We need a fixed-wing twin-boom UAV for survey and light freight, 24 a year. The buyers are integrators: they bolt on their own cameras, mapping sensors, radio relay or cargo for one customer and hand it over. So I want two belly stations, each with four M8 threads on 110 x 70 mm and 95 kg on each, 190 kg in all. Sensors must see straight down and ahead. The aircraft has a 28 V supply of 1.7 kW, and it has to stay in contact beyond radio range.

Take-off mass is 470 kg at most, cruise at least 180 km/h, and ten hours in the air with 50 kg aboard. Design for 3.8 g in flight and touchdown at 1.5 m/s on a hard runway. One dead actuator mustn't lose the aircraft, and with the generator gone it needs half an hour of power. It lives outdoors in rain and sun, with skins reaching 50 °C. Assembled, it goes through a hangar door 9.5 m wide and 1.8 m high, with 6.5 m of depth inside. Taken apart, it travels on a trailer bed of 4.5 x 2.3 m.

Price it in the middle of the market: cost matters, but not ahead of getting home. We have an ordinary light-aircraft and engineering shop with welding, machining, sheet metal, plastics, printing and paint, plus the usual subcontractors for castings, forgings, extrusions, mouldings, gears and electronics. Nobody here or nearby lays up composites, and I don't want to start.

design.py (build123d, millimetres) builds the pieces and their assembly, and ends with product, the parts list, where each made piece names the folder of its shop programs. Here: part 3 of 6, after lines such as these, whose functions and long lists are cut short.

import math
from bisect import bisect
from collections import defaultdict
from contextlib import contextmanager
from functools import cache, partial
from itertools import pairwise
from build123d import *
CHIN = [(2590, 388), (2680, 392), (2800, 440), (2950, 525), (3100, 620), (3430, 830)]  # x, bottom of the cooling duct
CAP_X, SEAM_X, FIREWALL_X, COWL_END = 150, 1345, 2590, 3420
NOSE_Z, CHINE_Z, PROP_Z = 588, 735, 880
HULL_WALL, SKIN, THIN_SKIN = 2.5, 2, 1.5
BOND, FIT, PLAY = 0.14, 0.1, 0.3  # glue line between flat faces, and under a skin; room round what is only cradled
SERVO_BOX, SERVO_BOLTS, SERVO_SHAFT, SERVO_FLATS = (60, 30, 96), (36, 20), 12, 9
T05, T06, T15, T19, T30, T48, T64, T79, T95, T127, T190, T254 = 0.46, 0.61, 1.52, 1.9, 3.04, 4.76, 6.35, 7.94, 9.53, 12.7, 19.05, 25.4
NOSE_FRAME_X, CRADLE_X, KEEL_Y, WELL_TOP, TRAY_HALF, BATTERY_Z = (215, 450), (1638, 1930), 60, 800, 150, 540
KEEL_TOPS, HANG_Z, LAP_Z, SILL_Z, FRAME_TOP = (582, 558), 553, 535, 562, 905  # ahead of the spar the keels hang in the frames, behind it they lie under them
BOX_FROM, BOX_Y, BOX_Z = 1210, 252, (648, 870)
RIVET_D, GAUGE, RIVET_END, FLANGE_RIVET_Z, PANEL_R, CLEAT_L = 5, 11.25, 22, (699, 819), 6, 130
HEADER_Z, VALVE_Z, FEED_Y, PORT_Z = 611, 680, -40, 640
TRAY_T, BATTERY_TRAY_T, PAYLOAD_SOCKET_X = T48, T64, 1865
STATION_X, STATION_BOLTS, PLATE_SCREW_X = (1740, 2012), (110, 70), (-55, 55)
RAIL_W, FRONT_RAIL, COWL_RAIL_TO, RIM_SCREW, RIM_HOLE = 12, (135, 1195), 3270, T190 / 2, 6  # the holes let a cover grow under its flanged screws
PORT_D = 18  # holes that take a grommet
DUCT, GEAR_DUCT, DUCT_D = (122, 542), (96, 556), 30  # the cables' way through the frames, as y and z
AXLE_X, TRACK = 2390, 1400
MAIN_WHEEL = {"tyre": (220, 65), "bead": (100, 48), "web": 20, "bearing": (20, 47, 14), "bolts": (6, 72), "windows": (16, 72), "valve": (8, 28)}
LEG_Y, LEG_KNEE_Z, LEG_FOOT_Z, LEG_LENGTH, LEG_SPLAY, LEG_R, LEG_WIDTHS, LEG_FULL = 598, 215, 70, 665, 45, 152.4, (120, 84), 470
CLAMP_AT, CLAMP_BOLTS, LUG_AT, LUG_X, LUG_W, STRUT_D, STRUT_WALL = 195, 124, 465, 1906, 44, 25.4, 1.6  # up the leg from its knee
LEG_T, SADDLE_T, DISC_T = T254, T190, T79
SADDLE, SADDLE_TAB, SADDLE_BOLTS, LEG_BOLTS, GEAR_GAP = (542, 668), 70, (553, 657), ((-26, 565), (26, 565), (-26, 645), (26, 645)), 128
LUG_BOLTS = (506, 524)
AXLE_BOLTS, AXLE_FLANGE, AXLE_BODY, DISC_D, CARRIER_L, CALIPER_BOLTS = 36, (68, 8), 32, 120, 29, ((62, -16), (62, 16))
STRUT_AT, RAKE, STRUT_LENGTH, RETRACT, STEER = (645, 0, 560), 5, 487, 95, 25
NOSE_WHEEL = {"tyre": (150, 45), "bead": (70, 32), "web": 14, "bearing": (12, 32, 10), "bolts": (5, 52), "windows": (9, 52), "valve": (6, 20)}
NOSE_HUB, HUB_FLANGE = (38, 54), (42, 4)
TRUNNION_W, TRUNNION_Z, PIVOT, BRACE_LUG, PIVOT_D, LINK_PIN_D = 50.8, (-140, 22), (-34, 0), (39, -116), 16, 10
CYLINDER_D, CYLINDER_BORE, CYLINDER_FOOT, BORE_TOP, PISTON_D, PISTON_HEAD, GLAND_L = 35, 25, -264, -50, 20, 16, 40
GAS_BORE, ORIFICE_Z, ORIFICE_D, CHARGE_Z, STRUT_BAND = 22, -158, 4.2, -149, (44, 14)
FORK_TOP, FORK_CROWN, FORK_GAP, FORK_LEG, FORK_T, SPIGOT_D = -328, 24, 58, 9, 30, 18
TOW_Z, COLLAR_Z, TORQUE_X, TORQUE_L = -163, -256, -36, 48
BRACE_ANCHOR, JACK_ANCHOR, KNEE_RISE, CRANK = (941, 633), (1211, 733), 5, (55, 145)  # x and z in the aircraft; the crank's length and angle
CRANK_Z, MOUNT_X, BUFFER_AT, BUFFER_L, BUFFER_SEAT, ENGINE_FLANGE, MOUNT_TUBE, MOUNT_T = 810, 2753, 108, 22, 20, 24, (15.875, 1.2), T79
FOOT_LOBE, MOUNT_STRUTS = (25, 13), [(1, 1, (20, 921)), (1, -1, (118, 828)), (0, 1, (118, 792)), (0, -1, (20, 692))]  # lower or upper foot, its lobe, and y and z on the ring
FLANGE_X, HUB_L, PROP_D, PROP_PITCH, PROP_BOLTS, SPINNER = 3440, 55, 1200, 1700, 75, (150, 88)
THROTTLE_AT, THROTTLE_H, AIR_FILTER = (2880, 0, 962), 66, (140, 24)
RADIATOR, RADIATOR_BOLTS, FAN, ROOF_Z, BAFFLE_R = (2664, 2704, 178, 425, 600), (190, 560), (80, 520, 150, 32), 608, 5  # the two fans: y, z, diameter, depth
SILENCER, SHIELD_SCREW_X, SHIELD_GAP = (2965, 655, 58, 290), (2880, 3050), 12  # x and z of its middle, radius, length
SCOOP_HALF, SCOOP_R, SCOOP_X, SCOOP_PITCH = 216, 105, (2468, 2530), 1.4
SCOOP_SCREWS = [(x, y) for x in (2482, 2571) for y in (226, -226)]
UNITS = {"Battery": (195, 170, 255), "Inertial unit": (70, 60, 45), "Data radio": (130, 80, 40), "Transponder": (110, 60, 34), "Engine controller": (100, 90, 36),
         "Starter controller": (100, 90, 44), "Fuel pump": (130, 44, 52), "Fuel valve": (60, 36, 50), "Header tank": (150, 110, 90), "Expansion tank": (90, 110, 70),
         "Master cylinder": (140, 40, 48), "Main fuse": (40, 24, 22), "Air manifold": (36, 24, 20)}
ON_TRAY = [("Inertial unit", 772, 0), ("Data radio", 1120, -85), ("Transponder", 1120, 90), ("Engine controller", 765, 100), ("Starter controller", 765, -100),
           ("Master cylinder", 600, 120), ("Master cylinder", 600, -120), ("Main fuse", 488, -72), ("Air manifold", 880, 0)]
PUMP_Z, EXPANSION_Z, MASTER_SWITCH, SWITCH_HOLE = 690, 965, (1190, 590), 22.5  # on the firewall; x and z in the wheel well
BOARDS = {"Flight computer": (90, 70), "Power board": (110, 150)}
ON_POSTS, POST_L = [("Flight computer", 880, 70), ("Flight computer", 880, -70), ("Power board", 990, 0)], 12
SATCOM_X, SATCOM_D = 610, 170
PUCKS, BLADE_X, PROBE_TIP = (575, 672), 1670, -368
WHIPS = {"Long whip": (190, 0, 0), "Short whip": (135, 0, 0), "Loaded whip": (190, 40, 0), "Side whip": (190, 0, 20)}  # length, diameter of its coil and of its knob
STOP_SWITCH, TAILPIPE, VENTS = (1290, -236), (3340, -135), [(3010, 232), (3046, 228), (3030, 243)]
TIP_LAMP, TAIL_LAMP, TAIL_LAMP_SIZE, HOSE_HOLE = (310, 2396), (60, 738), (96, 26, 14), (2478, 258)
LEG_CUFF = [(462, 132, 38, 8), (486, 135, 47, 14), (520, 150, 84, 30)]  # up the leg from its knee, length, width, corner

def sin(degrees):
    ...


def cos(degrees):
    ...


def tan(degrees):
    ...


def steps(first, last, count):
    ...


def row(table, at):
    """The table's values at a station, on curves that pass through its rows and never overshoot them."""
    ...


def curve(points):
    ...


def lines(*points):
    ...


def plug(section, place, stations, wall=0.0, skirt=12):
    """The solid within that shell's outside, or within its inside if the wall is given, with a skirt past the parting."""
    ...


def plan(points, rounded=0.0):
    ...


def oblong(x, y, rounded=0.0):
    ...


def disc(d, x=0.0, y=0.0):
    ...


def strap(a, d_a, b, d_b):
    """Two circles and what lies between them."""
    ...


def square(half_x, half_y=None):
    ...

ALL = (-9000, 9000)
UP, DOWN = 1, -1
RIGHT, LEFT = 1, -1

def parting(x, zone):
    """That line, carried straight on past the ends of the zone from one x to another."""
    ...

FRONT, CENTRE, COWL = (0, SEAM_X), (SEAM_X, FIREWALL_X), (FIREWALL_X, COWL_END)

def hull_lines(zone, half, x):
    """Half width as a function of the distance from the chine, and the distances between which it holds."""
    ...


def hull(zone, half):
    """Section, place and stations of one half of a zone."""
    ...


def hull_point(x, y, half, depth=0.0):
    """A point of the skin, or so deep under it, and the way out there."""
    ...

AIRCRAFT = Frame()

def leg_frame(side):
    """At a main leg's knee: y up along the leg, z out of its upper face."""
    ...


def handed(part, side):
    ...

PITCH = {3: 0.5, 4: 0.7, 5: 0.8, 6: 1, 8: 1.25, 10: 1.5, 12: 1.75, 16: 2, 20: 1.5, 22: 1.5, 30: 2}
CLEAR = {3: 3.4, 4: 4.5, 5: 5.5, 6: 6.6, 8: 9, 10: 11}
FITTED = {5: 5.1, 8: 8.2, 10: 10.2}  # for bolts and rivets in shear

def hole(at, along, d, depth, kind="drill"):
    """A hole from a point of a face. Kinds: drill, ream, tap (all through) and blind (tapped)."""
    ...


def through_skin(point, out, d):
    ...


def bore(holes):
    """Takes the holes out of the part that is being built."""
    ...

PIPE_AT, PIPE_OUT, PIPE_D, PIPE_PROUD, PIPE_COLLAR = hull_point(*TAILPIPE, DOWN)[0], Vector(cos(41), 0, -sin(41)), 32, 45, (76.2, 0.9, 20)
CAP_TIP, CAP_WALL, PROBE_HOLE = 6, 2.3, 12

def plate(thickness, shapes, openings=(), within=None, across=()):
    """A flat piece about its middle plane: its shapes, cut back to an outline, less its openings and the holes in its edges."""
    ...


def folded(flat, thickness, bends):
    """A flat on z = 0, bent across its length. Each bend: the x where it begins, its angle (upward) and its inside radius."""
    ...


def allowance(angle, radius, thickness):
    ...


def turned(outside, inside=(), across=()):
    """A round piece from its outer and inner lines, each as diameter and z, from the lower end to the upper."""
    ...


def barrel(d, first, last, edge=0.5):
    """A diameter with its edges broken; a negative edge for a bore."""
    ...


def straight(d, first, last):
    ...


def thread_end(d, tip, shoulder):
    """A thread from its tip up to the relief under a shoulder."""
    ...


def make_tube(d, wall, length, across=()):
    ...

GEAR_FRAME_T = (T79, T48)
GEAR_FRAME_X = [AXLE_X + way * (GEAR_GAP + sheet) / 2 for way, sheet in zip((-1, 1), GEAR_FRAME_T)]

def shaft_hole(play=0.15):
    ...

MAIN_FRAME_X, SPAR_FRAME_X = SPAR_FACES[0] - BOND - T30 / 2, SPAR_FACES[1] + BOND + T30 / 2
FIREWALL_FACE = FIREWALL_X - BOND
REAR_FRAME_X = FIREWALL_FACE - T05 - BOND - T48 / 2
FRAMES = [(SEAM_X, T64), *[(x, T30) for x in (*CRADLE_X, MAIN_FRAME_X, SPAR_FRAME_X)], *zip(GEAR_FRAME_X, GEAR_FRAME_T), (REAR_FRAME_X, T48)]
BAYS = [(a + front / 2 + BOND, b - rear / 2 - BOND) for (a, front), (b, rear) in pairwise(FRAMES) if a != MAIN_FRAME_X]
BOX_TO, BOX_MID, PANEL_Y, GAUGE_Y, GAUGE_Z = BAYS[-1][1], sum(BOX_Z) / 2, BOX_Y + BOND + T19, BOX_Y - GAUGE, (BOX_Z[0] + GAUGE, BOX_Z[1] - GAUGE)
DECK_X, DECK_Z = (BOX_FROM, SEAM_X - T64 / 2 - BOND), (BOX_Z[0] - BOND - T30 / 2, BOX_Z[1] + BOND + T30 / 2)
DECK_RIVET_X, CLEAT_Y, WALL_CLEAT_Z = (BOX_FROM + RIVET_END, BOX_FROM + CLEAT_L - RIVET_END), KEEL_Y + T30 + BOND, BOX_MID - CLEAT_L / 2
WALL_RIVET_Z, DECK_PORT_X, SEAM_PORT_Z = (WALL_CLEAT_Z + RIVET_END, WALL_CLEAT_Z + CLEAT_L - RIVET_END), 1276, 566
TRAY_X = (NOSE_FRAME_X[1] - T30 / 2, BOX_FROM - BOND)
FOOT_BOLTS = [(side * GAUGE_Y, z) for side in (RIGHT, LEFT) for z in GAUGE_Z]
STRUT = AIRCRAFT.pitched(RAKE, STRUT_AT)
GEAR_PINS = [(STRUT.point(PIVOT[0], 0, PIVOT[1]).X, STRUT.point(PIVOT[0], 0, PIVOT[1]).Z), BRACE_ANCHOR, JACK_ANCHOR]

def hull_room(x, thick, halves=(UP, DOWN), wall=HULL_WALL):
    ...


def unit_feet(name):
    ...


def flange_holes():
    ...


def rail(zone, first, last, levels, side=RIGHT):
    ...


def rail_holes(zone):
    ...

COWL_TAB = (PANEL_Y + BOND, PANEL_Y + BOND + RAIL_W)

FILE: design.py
def make_cowl_rail():
    """One for each half of the cowl, on each side. Its tab passes the firewall and lies on the last side panel."""
    return plate(T190, [rail(COWL, FIREWALL_X + 4, COWL_RAIL_TO, (T190, -T190)), oblong((-50, 34), COWL_TAB), oblong((6, 34), (COWL_TAB[0], COWL_TAB[1] + 8))], across=rail_holes(COWL))


FIREWALL_PORTS = [(FEED_Y, PORT_Z, PORT_D), (DUCT[0], PORT_Z, DUCT_D), (-DUCT[0], PORT_Z, DUCT_D)]  # fuel, engine loom, starter-generator
REAR_FRAME_TAPS = [*[(4, u, PUMP_Z) for u, _ in unit_feet("Fuel pump")], *[(4, 0, EXPANSION_Z + u) for u, _ in unit_feet("Expansion tank")],
                   *[(6, side * RADIATOR_BOLTS[0], RADIATOR_BOLTS[1]) for side in (RIGHT, LEFT)]]


def firewall_openings():
    slots = [oblong((side * (COWL_TAB[0] - BOND), side * (COWL_TAB[1] + BOND)), (CHINE_Z - T190 - 1.6, CHINE_Z + T190 + 0.6)) for side in (RIGHT, LEFT)]
    return [*slots, *flange_holes(), *[disc(FITTED[10], *bolt) for bolt in FOOT_BOLTS], *[disc(d, y, z) for y, z, d in FIREWALL_PORTS]]


def make_rear_frame():
    windows = [oblong((-222, 222), (712, 838), 36), oblong((-160, 160), (532, 608), 30), *[plan([(side * y, z) for y, z in ((18, 880), (238, 880), (150, 1000), (18, 1044))], 16) for side in (RIGHT, LEFT)]]
    return plate(T48, hull_room(REAR_FRAME_X, T48, wall=HULL_WALL + FIT / 2), [*windows, *firewall_openings(), *[disc(*tap) for tap in REAR_FRAME_TAPS]], oblong((-290, 290), ALL))


def make_firewall():
    """Stainless sheet on the rear frame, with 20 of air between that and the tank."""
    return plate(T05, hull_room(FIREWALL_FACE - T05 / 2, T05), [*firewall_openings(), *[disc(CLEAR[d], y, z) for d, y, z in REAR_FRAME_TAPS]], oblong((-290, 290), ALL))


def keel_face(top):
    """From the belly up to a row of corners that runs forward."""
    first, last = top[-1][0], top[0][0]
    belly = [Vector(x, hull_point(x, KEEL_Y + T30, DOWN, HULL_WALL + BOND)[0].Z) for x in steps(first, last, 24)]
    return Face(Wire([curve(belly), *lines(belly[-1], *top, belly[0])]))


WELL_PLUG_D = 22


def make_well_wall():
    """It keeps the weather out of the equipment bay: the two holes through which pins are fitted are plugged."""
    rivets = [*[(x, z) for x in DECK_RIVET_X for z in GAUGE_Z], *[(DECK_X[1] - GAUGE, z) for z in WALL_RIVET_Z]]
    openings = [*[disc(PIVOT_D, *pin) for pin in GEAR_PINS], *[disc(WELL_PLUG_D, pin.X, pin.Z) for pin in (BRACE_KNEE, CRANK_PIN)], disc(SWITCH_HOLE, *MASTER_SWITCH),
                *[disc(FITTED[RIVET_D], *rivet) for rivet in rivets], oblong((BOX_FROM - BOND, SEAM_X), (DECK_Z[0] - T30 / 2 - BOND, BOX_Z[0]))]
    return plate(T30, [keel_face([(DECK_X[1], BOX_Z[1]), (BOX_FROM, BOX_Z[1]), (BOX_FROM, WELL_TOP), (NOSE_FRAME_X[1] + T30 / 2 + BOND, WELL_TOP)])], openings)


def make_keel():
    laps = [oblong((x - t / 2 - BOND, x + t / 2 + BOND), (0, HANG_Z + BOND) if x < GEAR_FRAME_X[0] else (LAP_Z - BOND, 900)) for x, t in FRAMES[1:-1]]
    top = [(BOX_TO, KEEL_TOPS[1]), (SPAR_FRAME_X + 70, KEEL_TOPS[1]), (SPAR_FRAME_X + 20, KEEL_TOPS[0]), (BAYS[0][0], KEEL_TOPS[0])]
    screws = [disc(FITTED[5], x + u, station_z(x)) for x in STATION_X for u in PLATE_SCREW_X]
    return plate(T30, [keel_face(top)], [*laps, *screws, *[disc(44, x, 546) for x in (1400, 1460, 1520, 1580, 1860)]])


def station_z(x):
    return max(hull_point(x + u, KEEL_Y, DOWN, HULL_WALL + BOND)[0].Z for u in (-75, 75)) + T127 / 2


PLATE_HOLES = [hole((x, side * (KEEL_Y - BOND), 0), (0, -side, 0), 5, 14, "blind") for x in PLATE_SCREW_X for side in (RIGHT, LEFT)]


def make_payload_plate():
    return plate(T127, [oblong((-75, 75), (-KEEL_Y + BOND, KEEL_Y - BOND), 3)], [*[disc(8, x, y) for x, y in square(STATION_BOLTS[0] / 2, STATION_BOLTS[1] / 2)], oblong((-36, 36), (-40, 40), 14)], across=PLATE_HOLES)


def board_holes(name):
    return square(BOARDS[name][0] / 2 - 5, BOARDS[name][1] / 2 - 5)


SATCOM_FEET, TRAY_PORTS = square(72), [(1085, 10), (708, 42), (1060, -20)]


def make_tray():
    feet = [*[(x + u, y + v) for name, x, y in ON_TRAY for u, v in unit_feet(name)], *[(SATCOM_X + u, v) for u, v in SATCOM_FEET]]
    posts = [disc(3, x + u, y + v) for name, x, y in ON_POSTS for u, v in board_holes(name)]
    return plate(TRAY_T, [oblong(TRAY_X, (-TRAY_HALF, TRAY_HALF), 8)], [*[disc(4, *foot) for foot in feet], *posts, *[disc(PORT_D, *port) for port in TRAY_PORTS]])


BATTERY_X = sum(NOSE_FRAME_X) / 2


def make_battery_tray():
    half = BATTERY_X - NOSE_FRAME_X[0] - T30 / 2
    return plate(BATTERY_TRAY_T, [oblong((-half + BOND, half - BOND), (-104, 104), 6), oblong((-half - T30, half + T30), (-40, 40))], [*[disc(5, *foot) for foot in unit_feet("Battery")], oblong((-70, 70), (-50, 50), 25)])


SCOOP = Plane(AIRCRAFT.pitched(-SCOOP_PITCH, (FIREWALL_X - 1, 0, CHIN[0][1])).axial(x=(0, -1, 0)))


def scoop_lines():
    """Half of the flat, from the middle of the floor to the flange that lies on the belly. Its y runs aft, to 0."""
    lip, slope, radius, floor = 28, 42, 5, SCOOP_HALF - SCOOP_R
    belly = [SCOOP.to_local_coords(hull_point(x, y, DOWN)[0]) for x in steps(SCOOP_X[0] - 4, FIREWALL_X - 1, 7) for y in range(SCOOP_HALF, SCOOP_HALF + 20)]
    knee = min(p.Z - (-p.X - SCOOP_HALF + T15) * tan(slope) for p in belly) - 2 * FIT
    wall_from = floor + allowance(90, SCOOP_R - T15, T15)
    wall_to = wall_from + knee - (radius + T15) * tan(45 - slope / 2) - SCOOP_R
    front = [(0, SCOOP_X[1]), (wall_from + 2, SCOOP_X[1]), (wall_to - 2, SCOOP_X[0]), (wall_to + lip, SCOOP_X[0])]
    return plan([*((u, x - FIREWALL_X + 5) for u, x in front), (wall_to + lip, 0), (0, 0)]), [(floor, 90, SCOOP_R - T15), (wall_to, slope - 90, radius)]


def scoop_holes():
    return [through_skin(SCOOP.to_local_coords(at + out), SCOOP.to_local_coords(SCOOP.origin + out), CLEAR[4]) for x, y in SCOOP_SCREWS for at, out in [hull_point(x, y, DOWN)]]


def make_scoop():
    flat, bends = scoop_lines()
    with BuildPart() as scoop:
        add(folded(flat, T15, bends))
        mirror(about=Plane.YZ)
        bore(scoop_holes())
    return scoop.part


# ---------------------------------------------------------------- wheels
def rim_bolts(wheel):
    """All pass through a main rim half. Two pass through a nose rim half, two are tapped in it: the other half is the same, turned over."""
    return [(wheel["bolts"][1] / 2 * cos(a), wheel["bolts"][1] / 2 * sin(a)) for a in (0, 180, 90, 270)]


def bearing_seat(wheel, face, way):
    """From its floor out to a face that looks up (1) or down (-1)."""
    _, seat, wide = wheel["bearing"]
    return [(seat - 4, face - way * wide), (seat - 0.02, face - way * wide), (seat - 0.02, face - way * 0.5), (seat + 1, face)][::way]


def rim_lines(wheel):
    """A main rim has a seat for the outer bearing or the carrier's spigot; the nose wheel's halves grip the flange of its hub."""
    (bead, width), web = wheel["bead"], wheel["web"]
    top, lip = width / 2 + 3, bead * 1.2
    middle = ([(wheel["bearing"][1] - 4, 0), *bearing_seat(wheel, web, 1)] if wheel is MAIN_WHEEL else
              [*straight(HUB_FLANGE[0] + 0.2, 0, HUB_FLANGE[1] / 2), *straight(NOSE_HUB[0], HUB_FLANGE[1] / 2, web - 0.5), (NOSE_HUB[0] + 1, web)])
    return [(bead - 1, 0), (bead, 0.5), (bead, width / 2), *barrel(lip, width / 2, top)], [*middle, (bead - 9, web), (bead - 4, top)]


VALVE_AT = 45


def rim_holes(wheel):
    """The last is half of the hole for the tube's valve, drilled into the joint of two halves; it opens into a window."""
    d, (window, circle), bead = wheel["bolts"][0], wheel["windows"], wheel["bead"][0]
    bolts = [hole((x, y, 0), (0, 0, 1), d if tapped else CLEAR[d], wheel["web"] + 1, "tap" if tapped else "drill") for k, (x, y) in enumerate(rim_bolts(wheel)) for tapped in [k > 1 and wheel is NOSE_WHEEL]]
    windows = [hole((circle / 2 * cos(a), circle / 2 * sin(a), 0), (0, 0, 1), window, wheel["web"] + 1) for a in range(VALVE_AT, 360, 90)]
    out = Vector(cos(VALVE_AT), sin(VALVE_AT), 0)
    return [*bolts, *windows, hole(out * bead / 2, -out, wheel["valve"][0] + 1, (bead - circle) / 2)]


def nose_hub_lines():
    """It sets the bearings 44 apart."""
    d, half, flange = NOSE_HUB[0] + 0.02, NOSE_HUB[1] / 2, HUB_FLANGE[1] / 2
    return [*barrel(d, -half, -flange)[:2], (d, -flange), *straight(HUB_FLANGE[0], -flange, flange), (d, flange), *barrel(d, flange, half)[2:]], [*bearing_seat(NOSE_WHEEL, -half, -1), *bearing_seat(NOSE_WHEEL, half, 1)]


def make_tyre(wheel):
    (d, width), (bead, between) = wheel["tyre"], wheel["bead"]
    middle, high = (d + bead * 1.2) / 4 + 0.2, (d - bead * 1.2) / 2 - 0.4
    with BuildPart() as tyre:
        with BuildSketch(Plane.XZ):
            with Locations((middle, 0)):
                RectangleRounded(high, width, high * 0.48)
            with Locations((bead / 2 - 0.3, 0)):
                Rectangle(middle - bead / 2, between, align=(Align.MIN, Align.CENTER))
            with Locations(*[(d / 2, way * width * 0.13) for way in (1, -1)]):
                Rectangle(5, width / 22, mode=Mode.SUBTRACT)
        revolve(axis=Axis.Z)
        (stem, reach), out, circle = wheel["valve"], Vector(cos(VALVE_AT), sin(VALVE_AT), 0), wheel["windows"][1] / 2
        with BuildLine():  # the tube's bent valve
            FilletPolyline(out * (bead / 2 + 2), out * circle, out * circle + Vector(0, 0, reach), radius=0.55 * stem)
        with BuildSketch(Plane(out * (bead / 2 + 2), z_dir=out)):
            Circle(stem / 2 - 0.2)
        sweep()
    return tyre.part


def make_bearing_ring(wheel, outer):
    d, seat, wide = wheel["bearing"]
    race = d + (seat - d) * 0.32
    return turned(barrel(seat, 0, wide, 0.3), straight(race + 0.06, 0, wide)) if outer else turned(straight(race, 0, wide), barrel(d, 0, wide, -0.4))


def spacer_lines(d, inside, length):
    return barrel(d, 0, length, 0.3), straight(inside + (0.2 if inside < 13 else 0.5), 0, length)


def bearing_faces(wheel):
    """Where the bearings' outer faces lie along the axle, from the wheel's middle: inboard and outboard."""
    return (-wheel["web"] - CARRIER_L, wheel["web"]) if wheel is MAIN_WHEEL else (-NOSE_HUB[1] / 2, NOSE_HUB[1] / 2)


def bearing_spacer_lines(wheel):
    (d, _, wide), (first, last) = wheel["bearing"], bearing_faces(wheel)
    return spacer_lines(d * 1.3, d, last - first - 2 * wide)


def make_axle_spacer():
    d = NOSE_WHEEL["bearing"][0]
    return make_tube(d + 6, 2.95, (FORK_GAP - NOSE_HUB[1]) / 2)


def pin_lines(d, grip, thread, head):
    """A headed pin whose nut runs up to a shoulder; its head stands on z = 0."""
    return [*thread_end(thread, -grip - thread * 1.2 - 3, -grip), (d - 0.85, -grip), (d - 0.04, -grip + 0.4), (d - 0.04, 0), *barrel(head, 0, d / 3)[1:]], ()


# ---------------------------------------------------------------- main gear
MAIN_R, LEG_OUTSIDE = MAIN_WHEEL["tyre"][0] / 2, LEG_Y + LEG_T / 2
AXLE_FROM = LEG_OUTSIDE + T48
DISC_FACE = TRACK / 2 - MAIN_WHEEL["web"] - CARRIER_L
AXLE_SEAT = DISC_FACE - AXLE_FROM
LEG_TANGENT = (LEG_R + LEG_T / 2) * tan(LEG_SPLAY / 2)
LEG_BEND = [(LEG_KNEE_Z - LEG_TANGENT - LEG_FOOT_Z, LEG_SPLAY, LEG_R)]


def on_leg(s):
    """Where a point so far above the knee lies in the flat."""
    return LEG_BEND[0][0] + allowance(LEG_SPLAY, LEG_R, LEG_T) + s - LEG_TANGENT


def leg_flat():
    root, foot = (w / 2 for w in LEG_WIDTHS)
    edge = [(0, foot - 16), (16, foot), (on_leg(LEG_TANGENT + 5), foot), (on_leg(LEG_FULL), root), (on_leg(LEG_LENGTH), root)]
    return plan(edge + [(x, -y) for x, y in edge[::-1]])


def leg_holes():
    way, out = Vector(cos(LEG_SPLAY), 0, sin(LEG_SPLAY)), Vector(-sin(LEG_SPLAY), 0, cos(LEG_SPLAY))
    knee = Vector(LEG_KNEE_Z - LEG_FOOT_Z, 0, LEG_T / 2)
    return [*[hole((MAIN_R - LEG_FOOT_Z + x, y, 0), (0, 0, 1), 8, LEG_T, "tap") for x, y in square(AXLE_BOLTS / 2)],
            *[hole(knee + way * s + Vector(0, y, 0) - out * LEG_T / 2, out, CLEAR[10], LEG_T + 1) for y, s in LEG_BOLTS]]


def make_main_leg():
    with BuildPart() as leg:
        add(folded(leg_flat(), LEG_T, LEG_BEND))
        bore(leg_holes())
    return leg.part


@cache
def leg_cuff():
    """It blends the leg into the belly and closes its window, with room for the leg to flex."""
    leg = leg_frame(RIGHT)
    with BuildPart() as fairing:
        for wall, mode in ((0, Mode.ADD), (HULL_WALL, Mode.SUBTRACT)):
            for s, length, width, radius in LEG_CUFF:
                with BuildSketch(Plane(leg.point(0, s), x_dir=leg.x, z_dir=leg.y)):
                    RectangleRounded(length - 2 * wall, width - 2 * wall, radius - wall)
            loft(mode=mode)
        add(plug(*hull(CENTRE, DOWN), -FIT), mode=Mode.SUBTRACT)
    return fairing.part


def make_leg_cuff(side):
    return handed(leg_cuff(), side)


SADDLE_HOLES = [hole((way * (GEAR_GAP / 2 - BOND), s, 0), (-way, 0, 0), 10, 23, "blind") for way in (1, -1) for s in SADDLE_BOLTS]

def make_saddle():
    """Its tabs place it; four bolts clamp it between the gear frames and take the leg's moment, 19 kN each on landing."""
    half, middle = GEAR_GAP / 2, sum(SADDLE) / 2
    shapes = [oblong((-half + BOND, half - BOND), SADDLE, 3), oblong((-half - GEAR_FRAME_T[0], half + GEAR_FRAME_T[1]), (middle - SADDLE_TAB / 2, middle + SADDLE_TAB / 2))]
    return plate(SADDLE_T, shapes, [disc(10, *bolt) for bolt in LEG_BOLTS], across=SADDLE_HOLES)


def make_clamp_pad():
    return plate(T95, [strap((-CLAMP_BOLTS / 2, 0), 36, (CLAMP_BOLTS / 2, 0), 36)], [disc(8.2, way * CLAMP_BOLTS / 2, 0) for way in (1, -1)])


LUG_BACK = CRADLE_X[1] - T30 / 2 - LUG_X
LUG_HOLES = [hole((LUG_BACK, s, 0), (-1, 0, 0), 5, 15, "blind") for s in LUG_BOLTS]


def make_strut_lug():
    return plate(T95, [oblong((-LUG_W / 2, LUG_BACK), (LUG_AT - 16, LUG_BOLTS[1] + 8), 3)], [disc(8.2, 0, LUG_AT)], across=LUG_HOLES)


STRUT_ENDS = [Vector(-CLAMP_BOLTS / 2, CLAMP_AT), Vector(LUG_X - AXLE_X, LUG_AT)]
DRAG_L, DRAG_EYE, DRAG_FLAT = round((STRUT_ENDS[1] - STRUT_ENDS[0]).length, 1), 15, 48


def make_drag_strut():
    """A tube along z, pressed flat at both ends; its eyes lie at z = 0 and DRAG_L, and look along x."""
    width = math.pi * (STRUT_D - STRUT_WALL) / 2 + STRUT_WALL
    start = DRAG_FLAT - DRAG_EYE
    with BuildPart() as strut:
        with BuildSketch(Plane.XY.offset(-DRAG_EYE)):
            SlotOverall(width, 2 * STRUT_WALL, rotation=90)
        extrude(amount=DRAG_FLAT)
        with BuildSketch(Plane.XY.offset(start)):
            SlotOverall(width, 2 * STRUT_WALL, rotation=90)
        with BuildSketch(Plane.XY.offset(start + 1.2 * STRUT_D)):
            SlotOverall(STRUT_D + 0.02, STRUT_D, rotation=90)
        loft(ruled=True)
        with BuildSketch(Plane.XY.offset(start + 1.2 * STRUT_D)):
            SlotOverall(STRUT_D + 0.02, STRUT_D, rotation=90)
        extrude(amount=DRAG_L / 2 - start - 1.2 * STRUT_D)
        with BuildSketch(Plane.XY.offset(start + 0.05)):
            SlotOverall(width - 2 * STRUT_WALL, 0.04, rotation=90)
        with BuildSketch(Plane.XY.offset(start + 1.2 * STRUT_D)):
            SlotOverall(STRUT_D - 2 * STRUT_WALL + 0.02, STRUT_D - 2 * STRUT_WALL, rotation=90)
        with BuildSketch(Plane.XY.offset(DRAG_L / 2)):
            SlotOverall(STRUT_D - 2 * STRUT_WALL + 0.02, STRUT_D - 2 * STRUT_WALL, rotation=90)
        loft(ruled=True, mode=Mode.SUBTRACT)
        bore([hole((STRUT_WALL, 0, 0), (-1, 0, 0), 8.2, 5)])
        mirror(about=Plane.XY.offset(DRAG_L / 2))
    return strut.part


def main_axle_lines():
    """Its tip points to -z."""
    d, end = MAIN_WHEEL["bearing"][0] - 0.02, -AXLE_SEAT - CARRIER_L - 2 * MAIN_WHEEL["web"] + 0.5
    return [*thread_end(16, end - 25, end), (d - 1, end), (d, end + 0.5), (d, -AXLE_SEAT), (26, -AXLE_SEAT), (26, 4 - AXLE_SEAT), (AXLE_BODY, 10 - AXLE_SEAT), (AXLE_BODY, -AXLE_FLANGE[1]),
            *barrel(AXLE_FLANGE[0], -AXLE_FLANGE[1], 0)], ()


AXLE_HOLES = [hole((x, y, 0), (0, 0, -1), CLEAR[8], AXLE_FLANGE[1] + 1) for x, y in square(AXLE_BOLTS / 2)]


def make_caliper_plate():
    return plate(T48, [disc(AXLE_FLANGE[0] + 4), oblong((0, CALIPER_BOLTS[0][0] + 12), (-28, 28), 10)], [disc(CLEAR[8], *spot) for spot in [*square(AXLE_BOLTS / 2), *CALIPER_BOLTS]])


def disc_carrier_lines():
    """It holds the inner bearing, 55 from the outer one; its spigot centres it in the rim."""
    seat, top = MAIN_WHEEL["bearing"][1], CARRIER_L + 6
    return [*barrel(86, 0, CARRIER_L), (seat - 0.06, CARRIER_L), *barrel(seat - 0.06, CARRIER_L, top)[2:]], [*bearing_seat(MAIN_WHEEL, 0, -1), (seat - 4, CARRIER_L - 8), (seat - 8, CARRIER_L - 6), (seat - 8, top)]


CARRIER_HOLES = [hole((x, y, 0), (0, 0, 1), CLEAR[6], CARRIER_L + 1) for x, y in rim_bolts(MAIN_WHEEL)]


def make_brake_disc():
    vents = [disc(7, 52 * cos(a), 52 * sin(a)) for a in range(15, 360, 30)]
    return plate(DISC_T, [disc(DISC_D)], [disc(56), *[disc(6, *bolt) for bolt in rim_bolts(MAIN_WHEEL)], *vents])


def make_caliper():
    """About the wheel's axis, on its plate at z = 0."""
    face = DISC_FACE - AXLE_FROM
    with BuildPart() as caliper:
        with BuildSketch():
            add(oblong((45, 78), (-29, 29), 10))
        extrude(amount=face + 12)
        chamfer(caliper.edges().group_by(Axis.Z)[-1], 3)
        with BuildSketch(Plane.XY.offset(face - DISC_T - 0.3)):
            Circle(DISC_D / 2 + 2)
        extrude(amount=DISC_T + 0.6, mode=Mode.SUBTRACT)
        bore([hole((x, y, 0), (0, 0, 1), 8, 14) for x, y in CALIPER_BOLTS])
    return caliper.part


# ---------------------------------------------------------------- nose gear
BUSH_SEAT, BUSH_RIM, BUSH_LONG = 39, 2, 26
CYLINDER_TOP, THRUST_Z = TRUNNION_Z[1] + BUSH_RIM + 0.2, TRUNNION_Z[0] - BUSH_RIM
SERVO_POSTS, POST_H, DOG_T, DOG_SCREWS, DOG_PINS, DOG_PIN = square(21), 15, T79, [(0, 12.5), (0, -12.5)], [(9, -9), (-9, 9)], (4, 14)
LUG_HALF = T190 / 2
GLAND_RIM, GLAND_THREAD, GLAND_SEAT = 5, 30, 22  # the thread's core clears the piston ring
GLAND_CORE = GLAND_THREAD - PITCH[GLAND_THREAD]
PISTON_TOP = CYLINDER_FOOT - GLAND_RIM + GLAND_L + PISTON_HEAD
OLEO = CYLINDER_FOOT - GLAND_RIM - FORK_TOP - T127
REAMED_TO, BAND_FROM = ORIFICE_Z - 2, THRUST_Z - STRUT_BAND[1]


def trunnion_outline(lug=True):
    (low, high), half, ear, (x, z) = TRUNNION_Z, 26, PIVOT[0] - 16, BRACE_LUG
    corners = [(-half, low, 3), (half, low, 3), *([(half, z - 12, 7.5), (x + 11, z - 11, 10), (x + 11, z + 11, 10), (half, z + 20, 7.5)] if lug else []),
               (half, high, 3), (ear, high, 20), (ear, -12, 16), (-half, -34, 10)]
    with BuildSketch() as outline:
        Polygon([corner[:2] for corner in corners], align=None)
        for u, v, radius in corners:
            fillet(outline.vertices().sort_by_distance((u, v, 0))[0], radius)
    return outline.sketch.face()


def trunnion_holes():
    return [hole((x, TRUNNION_Z[1], y), (0, -1, 0), 4, 10, "blind") for x, y in SERVO_POSTS]


def make_trunnion():
    """Drawn in side view: y runs up the strut."""
    with BuildPart() as trunnion:
        extrude(trunnion_outline(False), amount=TRUNNION_W / 2, both=True)
        extrude((trunnion_outline() & oblong((22, 90), (ALL[0], -60))).face(), amount=LUG_HALF, both=True)
        with Locations(PIVOT):
            Hole(PIVOT_D / 2)
        with Locations(BRACE_LUG):
            Hole(LINK_PIN_D / 2)
        seats = [hole((0, z, 0), (0, way, 0), BUSH_SEAT, BUSH_LONG) for z, way in zip(TRUNNION_Z, (1, -1))]
        bore([hole((0, TRUNNION_Z[1], 0), (0, -1, 0), BUSH_SEAT - 0.5, TRUNNION_Z[1] - TRUNNION_Z[0] + 1), *seats, *trunnion_holes()])
    return trunnion.part


def make_flanged_bush(d, seat, length, flange, rim):
    """Its flange stands on z = 0."""
    return turned([(seat - 0.6, rim - length), (seat, rim - length + 0.6), (seat, 0), (flange, 0), (flange, rim)], straight(d + 0.06, rim - length, rim))


def cylinder_lines():
    """Oil stands from the piston to 17 over the orifice plate, under nitrogen at 9 bar: 440 N extended, 23 of stroke at rest with full load, 2200 N at
    the end of a quick stroke. The orifice adds 1200 N at 1.5 m/s."""
    d = CYLINDER_D - 0.02
    return ([(d - 1, CYLINDER_FOOT), (d, CYLINDER_FOOT + 0.5), (d, BAND_FROM), *barrel(STRUT_BAND[0], BAND_FROM, THRUST_Z), (d, THRUST_Z), (d, CYLINDER_TOP - 1), (d - 2, CYLINDER_TOP)],
            [*straight(GLAND_THREAD, CYLINDER_FOOT, CYLINDER_FOOT + 18), *straight(GLAND_CORE, CYLINDER_FOOT + 18, CYLINDER_FOOT + GLAND_SEAT),
             *straight(CYLINDER_BORE, CYLINDER_FOOT + GLAND_SEAT + GLAND_CORE - CYLINDER_BORE, REAMED_TO), *straight(CYLINDER_BORE - 0.5, REAMED_TO, ORIFICE_Z),
             *straight(GAS_BORE, ORIFICE_Z, BORE_TOP), (0, BORE_TOP), (0, CYLINDER_TOP)])


CYLINDER_HOLES = [*[hole((x, y, CYLINDER_TOP), (0, 0, -1), 4, 10, "blind") for x, y in DOG_SCREWS], *[hole((x, y, CYLINDER_TOP), (0, 0, -1), DOG_PIN[0] - 0.03, 9, "ream") for x, y in DOG_PINS],
                  hole((0, STRUT_BAND[0] / 2, CHARGE_Z), (0, -1, 0), 8, (STRUT_BAND[0] - GAS_BORE) / 2 + 1, "tap")]


def orifice_lines():
    """Pressed in from below; the landing's pressure holds its flange on the bore's step."""
    d = GAS_BORE + 0.05
    return [*barrel(CYLINDER_BORE - 0.8, -3, 0, 0.3)[:2], (CYLINDER_BORE - 0.8, 0), (d, 0), (d, 3.5), (d - 1, 4)], straight(ORIFICE_D, -3, 4)


def make_charge_valve():
    with BuildPart() as valve:
        add(turned([(7, -8), (8, -7.5), (8, 0), (7.7, 0), (7.7, 10), (9.5, 10), (9.5, 19), (8, 20)]))
        with BuildSketch():
            RegularPolygon(5, 6, major_radius=False)
        extrude(amount=5)
    return valve.part


def piston_lines():
    d, head, top = PISTON_D - 0.05, CYLINDER_BORE - 0.08, PISTON_TOP
    return [*barrel(SPIGOT_D - 0.02, FORK_TOP - FORK_CROWN, FORK_TOP)[:2], (SPIGOT_D - 0.02, FORK_TOP), (d - 1, FORK_TOP), (d, FORK_TOP + 0.5), (d, top - PISTON_HEAD), (head, top - PISTON_HEAD), (head, top - 9.5), (21, top - 9.5),
            (21, top - 6.2), (head, top - 6.2), (head, top - 0.5), (head - 1, top)], ()


FORK_BOLT_Z = FORK_TOP - FORK_CROWN / 2
PISTON_HOLES = [hole((SPIGOT_D / 2, 0, FORK_BOLT_Z), (-1, 0, 0), FITTED[5], SPIGOT_D + 2)]


def gland_lines():
    """Its rim lies under z = 0; it points into the cylinder."""
    top = GLAND_L - GLAND_RIM
    return ([*barrel(CYLINDER_D - 0.3, -GLAND_RIM, 0)[:2], (CYLINDER_D - 0.3, 0), (24, 0), (24, 4), *straight(GLAND_THREAD, 4, 14.5), (CYLINDER_BORE - 0.4, 17.2), (CYLINDER_BORE - 0.4, top)], barrel(PISTON_D, -GLAND_RIM, top, -0.5))


GLAND_HOLES = [hole((way * 14, 0, -GLAND_RIM), (0, 0, 1), 3, GLAND_RIM + 0.5) for way in (1, -1)]


def make_o_ring(d, cord):
    with BuildPart() as ring:
        Torus((d + cord) / 2, cord / 2)
    return ring.part


DOG_HOLES = [hole((21, 0, 0), (-1, 0, 0), 5, 17, "tap")]


def make_steering_dog():
    """A set screw bears on the shaft's flat, and two dowels key it to the cylinder."""
    return plate(DOG_T, [disc(42)], [shaft_hole(), *[disc(CLEAR[4], *screw) for screw in DOG_SCREWS], *[disc(DOG_PIN[0], *pin) for pin in DOG_PINS]], across=DOG_HOLES)


def make_servo_plate():
    holes = [disc(16), *[disc(CLEAR[4], *post) for post in SERVO_POSTS], *[disc(CLEAR[4], v, u) for u, v in square(SERVO_BOLTS[0] / 2, SERVO_BOLTS[1] / 2)]]
    return plate(T30, [oblong((-27, 27), (-30, 30), 5)], holes)


CLAMP_X, TOW_EYE = CYLINDER_D / 2 + 9, 8
TORQUE_Y = [T79 + 0.1 - k * (T79 + 0.05) for k in range(3)]  # where the shoulders end: on the collar, the upper link and the lower link


def collar_holes(tow):
    clamp = [hole((CLAMP_X, 10, 0), (0, -1, 0), CLEAR[5], 10), hole((CLAMP_X, -0.5, 0), (0, -1, 0), 5, 10, "tap")]
    return clamp if tow else [*clamp, hole((TORQUE_X, TORQUE_Y[0], 0), (0, 1, 0), 6, 11, "tap")]


def make_collar(tow):
    """A split clamp, with the tow lug or the lug for the torque link."""
    lug = strap((-10, 0), 36, (-86, 0), 30) if tow else oblong((TORQUE_X - 7, -8), (TORQUE_Y[0], TORQUE_Y[0] + 10.5), 2)
    openings = [disc(CYLINDER_D), oblong((0, 60), (-1, 1)), *([disc(TOW_EYE, -86, 0)] if tow else [])]
    return plate(T127, [disc(CYLINDER_D + 13), oblong((0, CLAMP_X + 7), (-10, 10), 2), lug], openings, across=collar_holes(tow))


TORQUE_LUG_Z = FORK_TOP + T127 / 2
TORQUE_LUG_HOLES = [hole((TORQUE_X, TORQUE_Y[2] - 0.05, 0), (0, -1, 0), 8, T79 + 1, "ream")]
LUG_SCREWS = [(0, way * 22) for way in (1, -1)]


def make_torque_lug():
    shapes = [strap(LUG_SCREWS[0], 18, LUG_SCREWS[1], 18), disc(38), oblong((TORQUE_X - 7.5, -6), (TORQUE_Y[2] - 0.05 - T79, TORQUE_Y[2] - 0.05), 1)]
    return plate(T127, shapes, [disc(PISTON_D + 0.6), *[disc(CLEAR[5], *screw) for screw in LUG_SCREWS]], across=TORQUE_LUG_HOLES)


def make_torque_link():
    return plate(T79, [strap((0, 0), 16, (TORQUE_L, 0), 16)], [disc(8), disc(6, TORQUE_L, 0)])


def fork_outline():
    """Seen from the front, about the wheel's axis."""
    top, outside, inside = FORK_TOP + STRUT_LENGTH, FORK_GAP / 2 + FORK_LEG, FORK_GAP / 2
    face = plan([(-outside, -14), (-inside, -14), (-inside, top - FORK_CROWN), (inside, top - FORK_CROWN), (inside, -14), (outside, -14), (outside, top), (-outside, top)])
    face = face.fillet_2d(14, face.vertices().group_by(Axis.Y)[1])
    return face.fillet_2d(6, face.vertices().group_by(Axis.Y)[-1])


def fork_holes():
    top = FORK_TOP + STRUT_LENGTH
    return [hole((FORK_GAP / 2 + FORK_LEG, 0, 0), (-1, 0, 0), NOSE_WHEEL["bearing"][0], FORK_GAP + 2 * FORK_LEG + 1, "ream"), hole((0, top, 0), (0, -1, 0), SPIGOT_D, FORK_CROWN + 0.5, "ream"),
            hole((0, FORK_BOLT_Z + STRUT_LENGTH, FORK_T / 2), (0, 0, -1), FITTED[5], FORK_T + 2), *[hole((y, top, 0), (0, -1, 0), 5, 14, "blind") for _, y in LUG_SCREWS]]


def make_fork():
    return plate(FORK_T, [fork_outline()], across=fork_holes())


BRACE_FOOT = STRUT.point(BRACE_LUG[0], 0, BRACE_LUG[1])
BRACE_HEAD = Vector(BRACE_ANCHOR[0], 0, BRACE_ANCHOR[1])
BRACE_KNEE = (BRACE_FOOT + BRACE_HEAD) / 2 + (BRACE_HEAD - BRACE_FOOT).normalized().cross(Vector(0, KNEE_RISE, 0))
BRACE_L = (BRACE_KNEE - BRACE_HEAD).length
CRANK_PIN = BRACE_HEAD + Vector(cos(CRANK[1]), 0, sin(CRANK[1])) * CRANK[0]
JACK_HEAD = Vector(JACK_ANCHOR[0], 0, JACK_ANCHOR[1])
JACK_TUBE, JACK_ROD = 195, 20
CLEVIS = LUG_HALF + 0.15 + T64
PINS = {"Pivot": (PIVOT_D, 2 * (KEEL_Y + T30), 12, 22), "Link": (LINK_PIN_D, 2 * CLEVIS, 8, 15), "Axle": (NOSE_WHEEL["bearing"][0], FORK_GAP + 2 * FORK_LEG, 10, 18)}  # diameter, grip, thread, head


def make_lower_brace():
    return plate(T64, [strap((0, 0), 22, (BRACE_L, 0), 22)], [disc(LINK_PIN_D), disc(LINK_PIN_D, BRACE_L, 0)])


def make_upper_brace():
    """Drawn as it stands, about its anchor."""
    knee, crank = ((p.X - BRACE_HEAD.X, p.Z - BRACE_HEAD.Z) for p in (BRACE_KNEE, CRANK_PIN))
    return plate(T190, [strap((0, 0), 32, knee, 22), strap((0, 0), 32, crank, 22)], [disc(PIVOT_D), disc(LINK_PIN_D, *knee), disc(LINK_PIN_D, *crank)])


def make_jack_body():
    """From its eye along z; the motor lies toward +x."""
    with BuildPart() as body:
        Cylinder(14, T190, rotation=(90, 0, 0))
        Box(24, T190, 20, align=(Align.CENTER, Align.CENTER, Align.MIN))
        with BuildSketch(Plane.XY.offset(20)):
            add(strap((0, 0), 38, (36, 0), 38))
        extrude(amount=26)
        with Locations((0, 0, 20)):
            Cylinder(15, JACK_TUBE - 20, align=(Align.CENTER, Align.CENTER, Align.MIN))
        with Locations((36, 0, 20)):
            Cylinder(17, 96, align=(Align.CENTER, Align.CENTER, Align.MIN))
        bore([hole((0, T190 / 2, 0), (0, -1, 0), PIVOT_D, T190 + 1), hole((0, 0, JACK_TUBE), (0, 0, -1), JACK_ROD + 0.1, JACK_TUBE - 40)])
    return body.part


def make_jack_rod():
    """From its clevis along z."""
    with BuildPart() as rod:
        Cylinder(11, 2 * CLEVIS, rotation=(90, 0, 0))
        Box(22, 2 * CLEVIS, 42, align=(Align.CENTER, Align.CENTER, Align.MIN))
        Box(24, 2 * (CLEVIS - T64), 72, mode=Mode.SUBTRACT)
        with Locations((0, 0, 42)):
            Cylinder(JACK_ROD / 2, 150, align=(Align.CENTER, Align.CENTER, Align.MIN))
        bore([hole((0, CLEVIS, 0), (0, -1, 0), LINK_PIN_D, 2 * CLEVIS + 1)])
    return rod.part


# ---------------------------------------------------------------- engine, mount and propeller
ENGINE_X = MOUNT_X + MOUNT_T / 2 + BUFFER_L
MOUNT_RUN = (FIREWALL_FACE + MOUNT_T, MOUNT_X - MOUNT_T / 2)
MOUNT_ENDS = [((GAUGE_Y - FOOT_LOBE[0], GAUGE_Z[foot] + lobe * FOOT_LOBE[1]), ring) for foot, lobe, ring in MOUNT_STRUTS]
MOUNT_MITRES = [math.degrees(math.atan2(math.dist(*ends), MOUNT_RUN[1] - MOUNT_RUN[0])) for ends in MOUNT_ENDS]
MOUNT_STRUT_L = [(MOUNT_RUN[1] - MOUNT_RUN[0] - 0.2) / cos(mitre) for mitre in MOUNT_MITRES]
SHIELD_Z = SILENCER[1] - SILENCER[2] - SHIELD_GAP
PROP_HOLES = [(PROP_BOLTS / 2 * cos(a), PROP_BOLTS / 2 * sin(a)) for a in range(30, 360, 60)]
THROTTLE_BOLTS = [(way * 34, 0) for way in (1, -1)]
CRUSH_T = 5


def make_mount_foot():
    return plate(MOUNT_T, [strap((0, 0), 25, (-FOOT_LOBE[0], way * FOOT_LOBE[1]), 34) for way in (1, -1)], [disc(FITTED[10])])


def make_mount_ring():
    outer, inner = BUFFER_AT + 27, BUFFER_AT - 8
    pads = [disc(54, *spot) for spot in square(BUFFER_AT)]
    with BuildSketch() as ring:
        add(oblong((-outer, outer), (-outer, outer), 26))
        add(oblong((-inner, inner), (-inner, inner), 45), mode=Mode.SUBTRACT)
    return plate(MOUNT_T, [ring.sketch, *pads], [disc(BUFFER_SEAT + 0.2, *spot) for spot in square(BUFFER_AT)])


def make_mount_strut(k):
    with BuildPart() as strut:
        add(make_tube(*MOUNT_TUBE, MOUNT_STRUT_L[k] + 40).moved(Pos(0, 0, -20)))
        slant = Vector(-sin(MOUNT_MITRES[k]), 0, cos(MOUNT_MITRES[k]))
        split(bisect_by=Plane((0, 0, 0), z_dir=slant), keep=Keep.TOP)
        split(bisect_by=Plane((0, 0, MOUNT_STRUT_L[k]), z_dir=slant), keep=Keep.BOTTOM)
    return strut.part


def make_buffer():
    """Half an isolator, with its steel sleeve and washer. The bolt squeezes a pair on the ring, so the rubber is never pulled and the engine is captive."""
    return turned([(BUFFER_SEAT, -MOUNT_T / 2), (BUFFER_SEAT, 0), (48, 0), (44, BUFFER_L - 3), (50, BUFFER_L - 3), (50, BUFFER_L)], straight(FITTED[10], -MOUNT_T / 2, BUFFER_L))


def make_engine():
    """A flat four with its gearbox, intake and exhaust, drawn where it stands."""
    with BuildPart() as engine:
        with BuildSketch(Plane.YZ.offset(ENGINE_X)):
            with Locations((0, CRANK_Z)):
                RectangleRounded(2 * BUFFER_AT + 54, 2 * BUFFER_AT + 54, 26)
        extrude(amount=ENGINE_FLANGE)
        with BuildSketch(Plane.YZ.offset(ENGINE_X)):
            with Locations((0, CRANK_Z - 10)):
                RectangleRounded(190, 230, 55)
        extrude(amount=410)
        for x, centre, d, high in ((ENGINE_X + 410, CRANK_Z + 25, 160, 220), (3300, PROP_Z - 22, 130, 170), (FLANGE_X - 45, PROP_Z, 88, 90)):
            with BuildSketch(Plane.YZ.offset(x)):
                with Locations((0, centre)):
                    SlotOverall(high, d, rotation=90)
        loft()
        for side, x in ((RIGHT, 2880), (RIGHT, 3010), (LEFT, 2915), (LEFT, 3045)):
            barrel_plane = Plane((x, 0, CRANK_Z), z_dir=(0, side, 0))
            with BuildSketch(barrel_plane):
                Circle(46)
            extrude(amount=180)
            with BuildSketch(*[barrel_plane.offset(y) for y in range(104, 165, 12)]):
                Circle(60)
            extrude(amount=4)
            with BuildSketch(barrel_plane.offset(172)):
                RectangleRounded(118, 118, 22)
            extrude(amount=54)
            for top, way in ((True, UP), (False, DOWN)):
                with BuildLine():
                    end = Vector(x, side * 30, THROTTLE_AT[2] - 24) if top else Vector(x, side * 40, SILENCER[1])
                    FilletPolyline((x, side * 196, CRANK_Z), (x, side * 196, end.Z - way * 28), end, radius=36)
                with BuildSketch(Plane((x, side * 196, CRANK_Z))):
                    Circle(15)
                sweep()
        with BuildSketch(Plane.XY.offset(CRANK_Z + 90)):  # intake
            with Locations((2955, 0)):
                RectangleRounded(250, 96, 24)
        extrude(amount=THROTTLE_AT[2] - CRANK_Z - 90)
        with Locations((SILENCER[0], 0, SILENCER[1])):
            Cylinder(*SILENCER[2:], rotation=(0, 90, 0))
        with Locations(*[(x, 0, SHIELD_Z) for x in SHIELD_SCREW_X]):
            Cylinder(8, 2 * SHIELD_GAP, align=(Align.CENTER, Align.CENTER, Align.MIN))
        mouth = PIPE_AT + PIPE_OUT * PIPE_PROUD
        with BuildLine():
            FilletPolyline((3080, -20, 670), (3170, -100, 715), PIPE_AT - PIPE_OUT * 120, mouth, radius=25)
        with BuildSketch(Plane(mouth, z_dir=PIPE_OUT)):
            Circle(PIPE_D / 2)
        sweep()
        bore([hole(mouth, -PIPE_OUT, PIPE_D - 2, 80), hole((FLANGE_X - 45, 0, PROP_Z), (-1, 0, 0), 40.06, 60), hole(THROTTLE_AT, (0, 0, -1), 40, 30),
              *[hole((ENGINE_X, y, CRANK_Z + z), (1, 0, 0), FITTED[10], ENGINE_FLANGE + 1) for y, z in square(BUFFER_AT)], *[hole((x, 0, SHIELD_Z), (0, 0, 1), 6, 12) for x in SHIELD_SCREW_X],
              *[hole(Vector(THROTTLE_AT) + Vector(x, y, 0), (0, 0, -1), 6, 14) for x, y in THROTTLE_BOLTS]])
    return engine.part


def make_propeller_flange():
    return turned([(40, -104.95), (40, -44.9), (54, -44.9), (54, -12), (110, -12), (110, 0), (46.9, 0), (46.9, 10)], across=[hole((x, y, 0), (0, 0, -1), 8, 13) for x, y in PROP_HOLES])


def make_throttle_body():
    with BuildPart() as body:
        with BuildSketch():
            add(strap(THROTTLE_BOLTS[0], 20, THROTTLE_BOLTS[1], 20))
        extrude(amount=6)
        Cylinder(25, THROTTLE_H, align=(Align.CENTER, Align.CENTER, Align.MIN))
        with Locations((0, 42, 28)):  # its motor
            Box(40, 44, 44)
        bore([hole((0, 0, 0), (0, 0, 1), 40, THROTTLE_H + 1), hole((0, -23.5, 28), (0, 1, 0), 8.06, 60), *[hole((x, y, 0), (0, 0, 1), CLEAR[6], 7) for x, y in THROTTLE_BOLTS]])
    return body.part


def make_throttle_flap():
    with BuildPart() as flap:
        Cylinder(19.7, 1.5)
        with Locations((0, 6, 0)):
            Cylinder(4, 60.9, rotation=(90, 0, 0))
    return flap.part


def make_air_filter():
    """Its rubber neck lies under z = 0."""
    d, high = AIR_FILTER
    return turned([(58, -12), (58, 0), *barrel(d, 0, high, 3)], [(49.6, -12), (49.6, 0), (44, 0), (44, high - 4), (0, high - 4), (0, high)])


def make_radiator():
    """With its two fans behind it, and an ear on each side."""
    first, last, half, bottom, top = RADIATOR
    with BuildPart() as radiator:
        with BuildSketch(Plane.YZ.offset(first)):
            add(oblong((-half, half), (bottom, top), 24))
            with Locations((0, (bottom + top) / 2)), GridLocations(0, 12, 1, 13):
                Rectangle(2 * half - 50, 8, mode=Mode.SUBTRACT)
        extrude(amount=last - first)
        with BuildSketch(Plane.YZ.offset(first)):
            with Locations(*[(side * (RADIATOR_BOLTS[0] - 4), RADIATOR_BOLTS[1]) for side in (RIGHT, LEFT)]):
                RectangleRounded(30, 30, 5)
        extrude(amount=4)
        with BuildSketch(Plane.YZ.offset(last)):
            with Locations(*[(side * FAN[0], FAN[1]) for side in (RIGHT, LEFT)]):
                Circle(FAN[2] / 2)
                Circle(FAN[2] / 2 - 3, mode=Mode.SUBTRACT)
                Circle(28)
                Rectangle(FAN[2] - 3, 6, rotation=45)
                Rectangle(FAN[2] - 3, 6, rotation=-45)
        extrude(amount=FAN[3])
        bore([hole((first, side * RADIATOR_BOLTS[0], RADIATOR_BOLTS[1]), (1, 0, 0), CLEAR[6], 5) for side in (RIGHT, LEFT)])
    return radiator.part


BAFFLE_T = T15
BAFFLE_BEND = [(ROOF_Z - BAFFLE_T - BAFFLE_R, 90, BAFFLE_R)]
RADIATOR_POST, RADIATOR_POST_L = (12.7, 3), round(RADIATOR[0] - BAFFLE_T - FIREWALL_FACE, 1)


def baffle_flat():
    """It closes the cowl round the radiator and roofs it forward to the firewall, so that all the scoop's air goes through the core. Drawn as z and y."""
    x, (bend, *_), (_, _, half, bottom, top) = RADIATOR[0], BAFFLE_BEND[0], RADIATOR
    wall = [Vector(z, hull_lines(COWL, DOWN, x)[0](parting(x, COWL) - z + 4) - HULL_WALL - 2) for t in steps(0, 1, 14) for z in [row(CHIN, x)[0] + 8 + (bend - 10 - row(CHIN, x)[0]) * t * t]]
    end = Vector(bend + allowance(90, BAFFLE_R, BAFFLE_T) + RADIATOR_POST_L - BAFFLE_R - 1, wall[-1].Y)
    other = [Vector(p.X, -p.Y) for p in (*wall, end)]
    outline = Face(Wire([curve(wall), *lines(wall[-1], end, other[-1], other[-2]), curve(other[-2::-1]), *lines(other[0], wall[0])]))
    return (outline - [oblong((bottom + 9, top - 9), (18 - half, half - 18), 10), *[disc(CLEAR[6], RADIATOR_BOLTS[1], side * RADIATOR_BOLTS[0]) for side in (RIGHT, LEFT)]]).face()


def make_baffle():
    return folded(baffle_flat(), BAFFLE_T, BAFFLE_BEND)


SHIELD_BEND = [(28, 45, 2)]


def shield_flat():
    """Half of the trough that keeps the silencer's heat off the cowl; its y runs along the silencer."""
    return (oblong((0, 84), (-SILENCER[3] / 2 - 10, SILENCER[3] / 2 + 10)) - [disc(CLEAR[6], 0, x - SILENCER[0]) for x in SHIELD_SCREW_X]).face()


def make_heat_shield():
    with BuildPart() as shield:
        add(folded(shield_flat(), T06, SHIELD_BEND))
        mirror(about=Plane.YZ)
    return shield.part


PIPE_SLANT = round(PIPE_OUT.get_angle(hull_point(*TAILPIPE, DOWN)[1]))


def make_pipe_collar():
    """It lines the cowl's hole, with 21 of air round the tailpipe."""
    d, wall, length = PIPE_COLLAR
    with BuildPart() as collar:
        add(make_tube(d, wall, length + 2 * d).moved(Pos(0, 0, -d)))
        slant = Vector(-sin(PIPE_SLANT), 0, cos(PIPE_SLANT))
        split(bisect_by=Plane((0, 0, 0), z_dir=slant), keep=Keep.TOP)
        split(bisect_by=Plane((0, 0, length), z_dir=slant), keep=Keep.BOTTOM)
    return collar.part


BLADE = [(40, 70, 46), (95, 70, 40), (170, 112, 24), (280, 140, 17), (400, 126, 12), (510, 94, 8), (580, 54, 4.4), (PROP_D / 2, 16, 1.6)]  # radius, chord, thickness


def blade_angle(radius):
    """The pitch's helix, eased off toward the hub."""
    return min(math.degrees(math.atan2(PROP_PITCH, 2 * math.pi * radius)), 0.4 * (radius - BLADE[0][0]))


def make_propeller():
    """Turning right-handed about z, which points aft, its leading edges are forward."""
    with BuildPart() as propeller:
        for way in (1, -1):
            for radius, chord, thick in BLADE:
                with BuildSketch(Plane((way * radius, 0, HUB_L / 2), x_dir=(0, way, 0), z_dir=(way, 0, 0))):
                    Ellipse(chord / 2, thick / 2, rotation=-blade_angle(radius))
            loft()
        Cylinder(62, HUB_L, align=(Align.CENTER, Align.CENTER, Align.MIN))
        bore([hole((0, 0, 0), (0, 0, 1), 47, 12), *[hole((x, y, 0), (0, 0, 1), 8.2, HUB_L + 1) for x, y in PROP_HOLES]])
    return propeller.part


SPINNER_WALL, SPINNER_TIP = 1.21, 12


def crush_plate_lines():
    """Its post carries the spinner."""
    top = SPINNER[1] - SPINNER_WALL
    return [*barrel(100, 0, CRUSH_T), (26, CRUSH_T), (20, CRUSH_T + 3), (20, top - 0.5), (19, top)], ()


CRUSH_HOLES = [*[hole((x, y, 0), (0, 0, 1), CLEAR[8], CRUSH_T + 1) for x, y in PROP_HOLES], hole((0, 0, SPINNER[1] - SPINNER_WALL), (0, 0, -1), 6, 14, "blind")]


def make_spinner_plate():
    """It centres the spinner's rim."""
    return plate(T30, [disc(SPINNER[0] - 4)], [disc(26.4), *[disc(CLEAR[8], *bolt) for bolt in PROP_HOLES]])


def spinner_line(wall=0.0, count=16):
    """Its inside from the tip at z = 0 to the rim, as radius and z."""
    reach, depth = SPINNER[0] / 2 - SPINNER_WALL - SPINNER_TIP, SPINNER[1] - SPINNER_WALL - 4
    return [(SPINNER_TIP + reach * sin(a) / sin(75) + wall * sin(n), depth * (1 - cos(a)) / (1 - cos(75)) - wall * cos(n))
            for a in steps(0, 75, count) for n in [math.degrees(math.atan2(depth * sin(a) / (1 - cos(75)), reach * cos(a) / sin(75)))]]


def make_spinner():
    with BuildPart() as spinner:
        with BuildSketch(Plane.XZ):
            inner, outer = spinner_line(), spinner_line(SPINNER_WALL)
            add(Face(Wire([curve(inner), *lines(inner[-1], outer[-1]), curve(outer[::-1]), *lines(outer[0], (CLEAR[6] / 2, -SPINNER_WALL), (CLEAR[6] / 2, 0), inner[0])])))
        revolve(axis=Axis.Z)
    return spinner.part


# ---------------------------------------------------------------- equipment and fittings
def make_unit(name):
    """A box on two or four feet, with its socket on top."""
    length, width, height = UNITS[name]
    with BuildPart() as unit:
        Box(length, width, height, align=(Align.CENTER, Align.CENTER, Align.MIN))
        fillet(unit.edges().filter_by(Axis.Z), 5)
        with BuildSketch():
            with Locations(*unit_feet(name)):
                RectangleRounded(18, 18, 3)
        extrude(amount=3)
        with Locations((0, 0, height)):
            Cylinder(9, 8, align=(Align.CENTER, Align.CENTER, Align.MIN))
        bore([hole((x, y, 0), (0, 0, 1), CLEAR[5 if name == "Battery" else 4], 3) for x, y in unit_feet(name)])
    return unit.part


def make_satcom():
    with BuildPart() as antenna:
        with BuildSketch():
            RectangleRounded(164, 164, 10)
        extrude(amount=3)
        Cylinder(60, 44, align=(Align.CENTER, Align.CENTER, Align.MIN))
        with BuildSketch(Plane.XZ):
            with Locations((0, 44)):
                Ellipse(SATCOM_D / 2, 62)
            add(oblong((0, 200), (44, 200)), mode=Mode.INTERSECT)
        revolve(axis=Axis.Z)
        bore([hole((x, y, 0), (0, 0, 1), CLEAR[4], 3) for x, y in SATCOM_FEET])
    return antenna.part


def make_board(name):
    with BuildPart() as board:
        with BuildSketch():
            Rectangle(*BOARDS[name])
            with Locations(*board_holes(name)):
                Circle(1.6, mode=Mode.SUBTRACT)
        extrude(amount=1.6)
    return board.part


def make_board_post():
    with BuildPart() as post:
        with BuildSketch():
            RegularPolygon(2.75, 6, major_radius=False)
        extrude(amount=POST_L)
        Cylinder(1.5, 6, align=(Align.CENTER, Align.CENTER, Align.MAX))
        bore([hole((0, 0, POST_L), (0, 0, -1), 3, 7)])
    return post.part


def make_connector():
    return turned([(20, -9), (20, 0), (26, 0), (26, 3), (22, 3), (22, 14), (24, 14), (24, 26), (14, 34)])


def probe_socket_lines():
    """Its cone stands on z = 0 and points forward; the spigot goes through the nose cap."""
    return [(PROBE_HOLE - 1.2, -8), (PROBE_HOLE - 0.3, -7.5), (PROBE_HOLE - 0.3, 0), (34, 0), (34, 1), (14, 54), (14, 60)], [(8, -8), (8, 25), (10.1, 25), (10.1, 60)]


PROBE_SCREW_Z = 36
PROBE_SOCKET_HOLES = [hole((11, 0, PROBE_SCREW_Z), (-1, 0, 0), 4, 7, "tap")]


def make_probe():
    length = CAP_TIP - BOND - 25 - PROBE_TIP
    return turned([(10, 0), (10, length - 18), (4, length)], straight(2, 0, length))


def make_puck():
    return turned([(11.7, -10), (11.7, 0), (54, 0), (54, 7), (48, 13), (30, 16)])


def make_whip(name):
    length, coil, knob = WHIPS[name]
    foot = [(22, 0), (22, 4), (coil, 8), (coil, 50), (9, 56)] if coil else [(22, 0), (22, 6), (12, 24), (9, 26)]
    return turned([(9.7, -6), (9.7, 0), *foot, *([(9, length - 10), *barrel(knob, length - 10, length, 2)] if knob else [(7, length - 2), (4, length)])])


def make_blade_antenna():
    with BuildPart() as blade:
        with BuildSketch():
            Ellipse(32, 16)
        extrude(amount=4)
        for x, z, chord, thick in ((0, 4, 44, 22), (68, 252, 38, 18)):
            with BuildSketch(Plane((x, 0, z))):
                Ellipse(chord / 2, thick / 2)
        loft()
        Cylinder(5.85, 8, align=(Align.CENTER, Align.CENTER, Align.MAX))
    return blade.part


def make_lamp():
    return turned([(9.7, -5), (9.7, 0), (30, 0), (30, 3), (26, 9), (18, 13), (6, 15)])


def make_tail_lamp():
    length, width, high = TAIL_LAMP_SIZE
    with BuildPart() as lamp:
        for turn in (0, 25, 50, 75):
            with BuildSketch(Plane.XY.offset(high * sin(turn))):
                Ellipse(length / 2 * cos(turn), width / 2 * cos(turn))
        loft()
        Cylinder(4.85, 5, align=(Align.CENTER, Align.CENTER, Align.MAX))
    return lamp.part


def make_drain_stub():
    return turned([(9.7, -4), (9.7, 0), (20, 0), (20, 4), (12, 8), (10, 40)], straight(7, -4, 40))


def make_stop_switch():
    return turned([(20, -34), (20, -16), (22, -16), (22, 0), (30, 0), (30, 5), (20, 5), (20, 9), (38, 9), (38, 13), (26, 17)])


def make_ring_nut():
    return turned(barrel(27, 0, 6), straight(22, 0, 6))
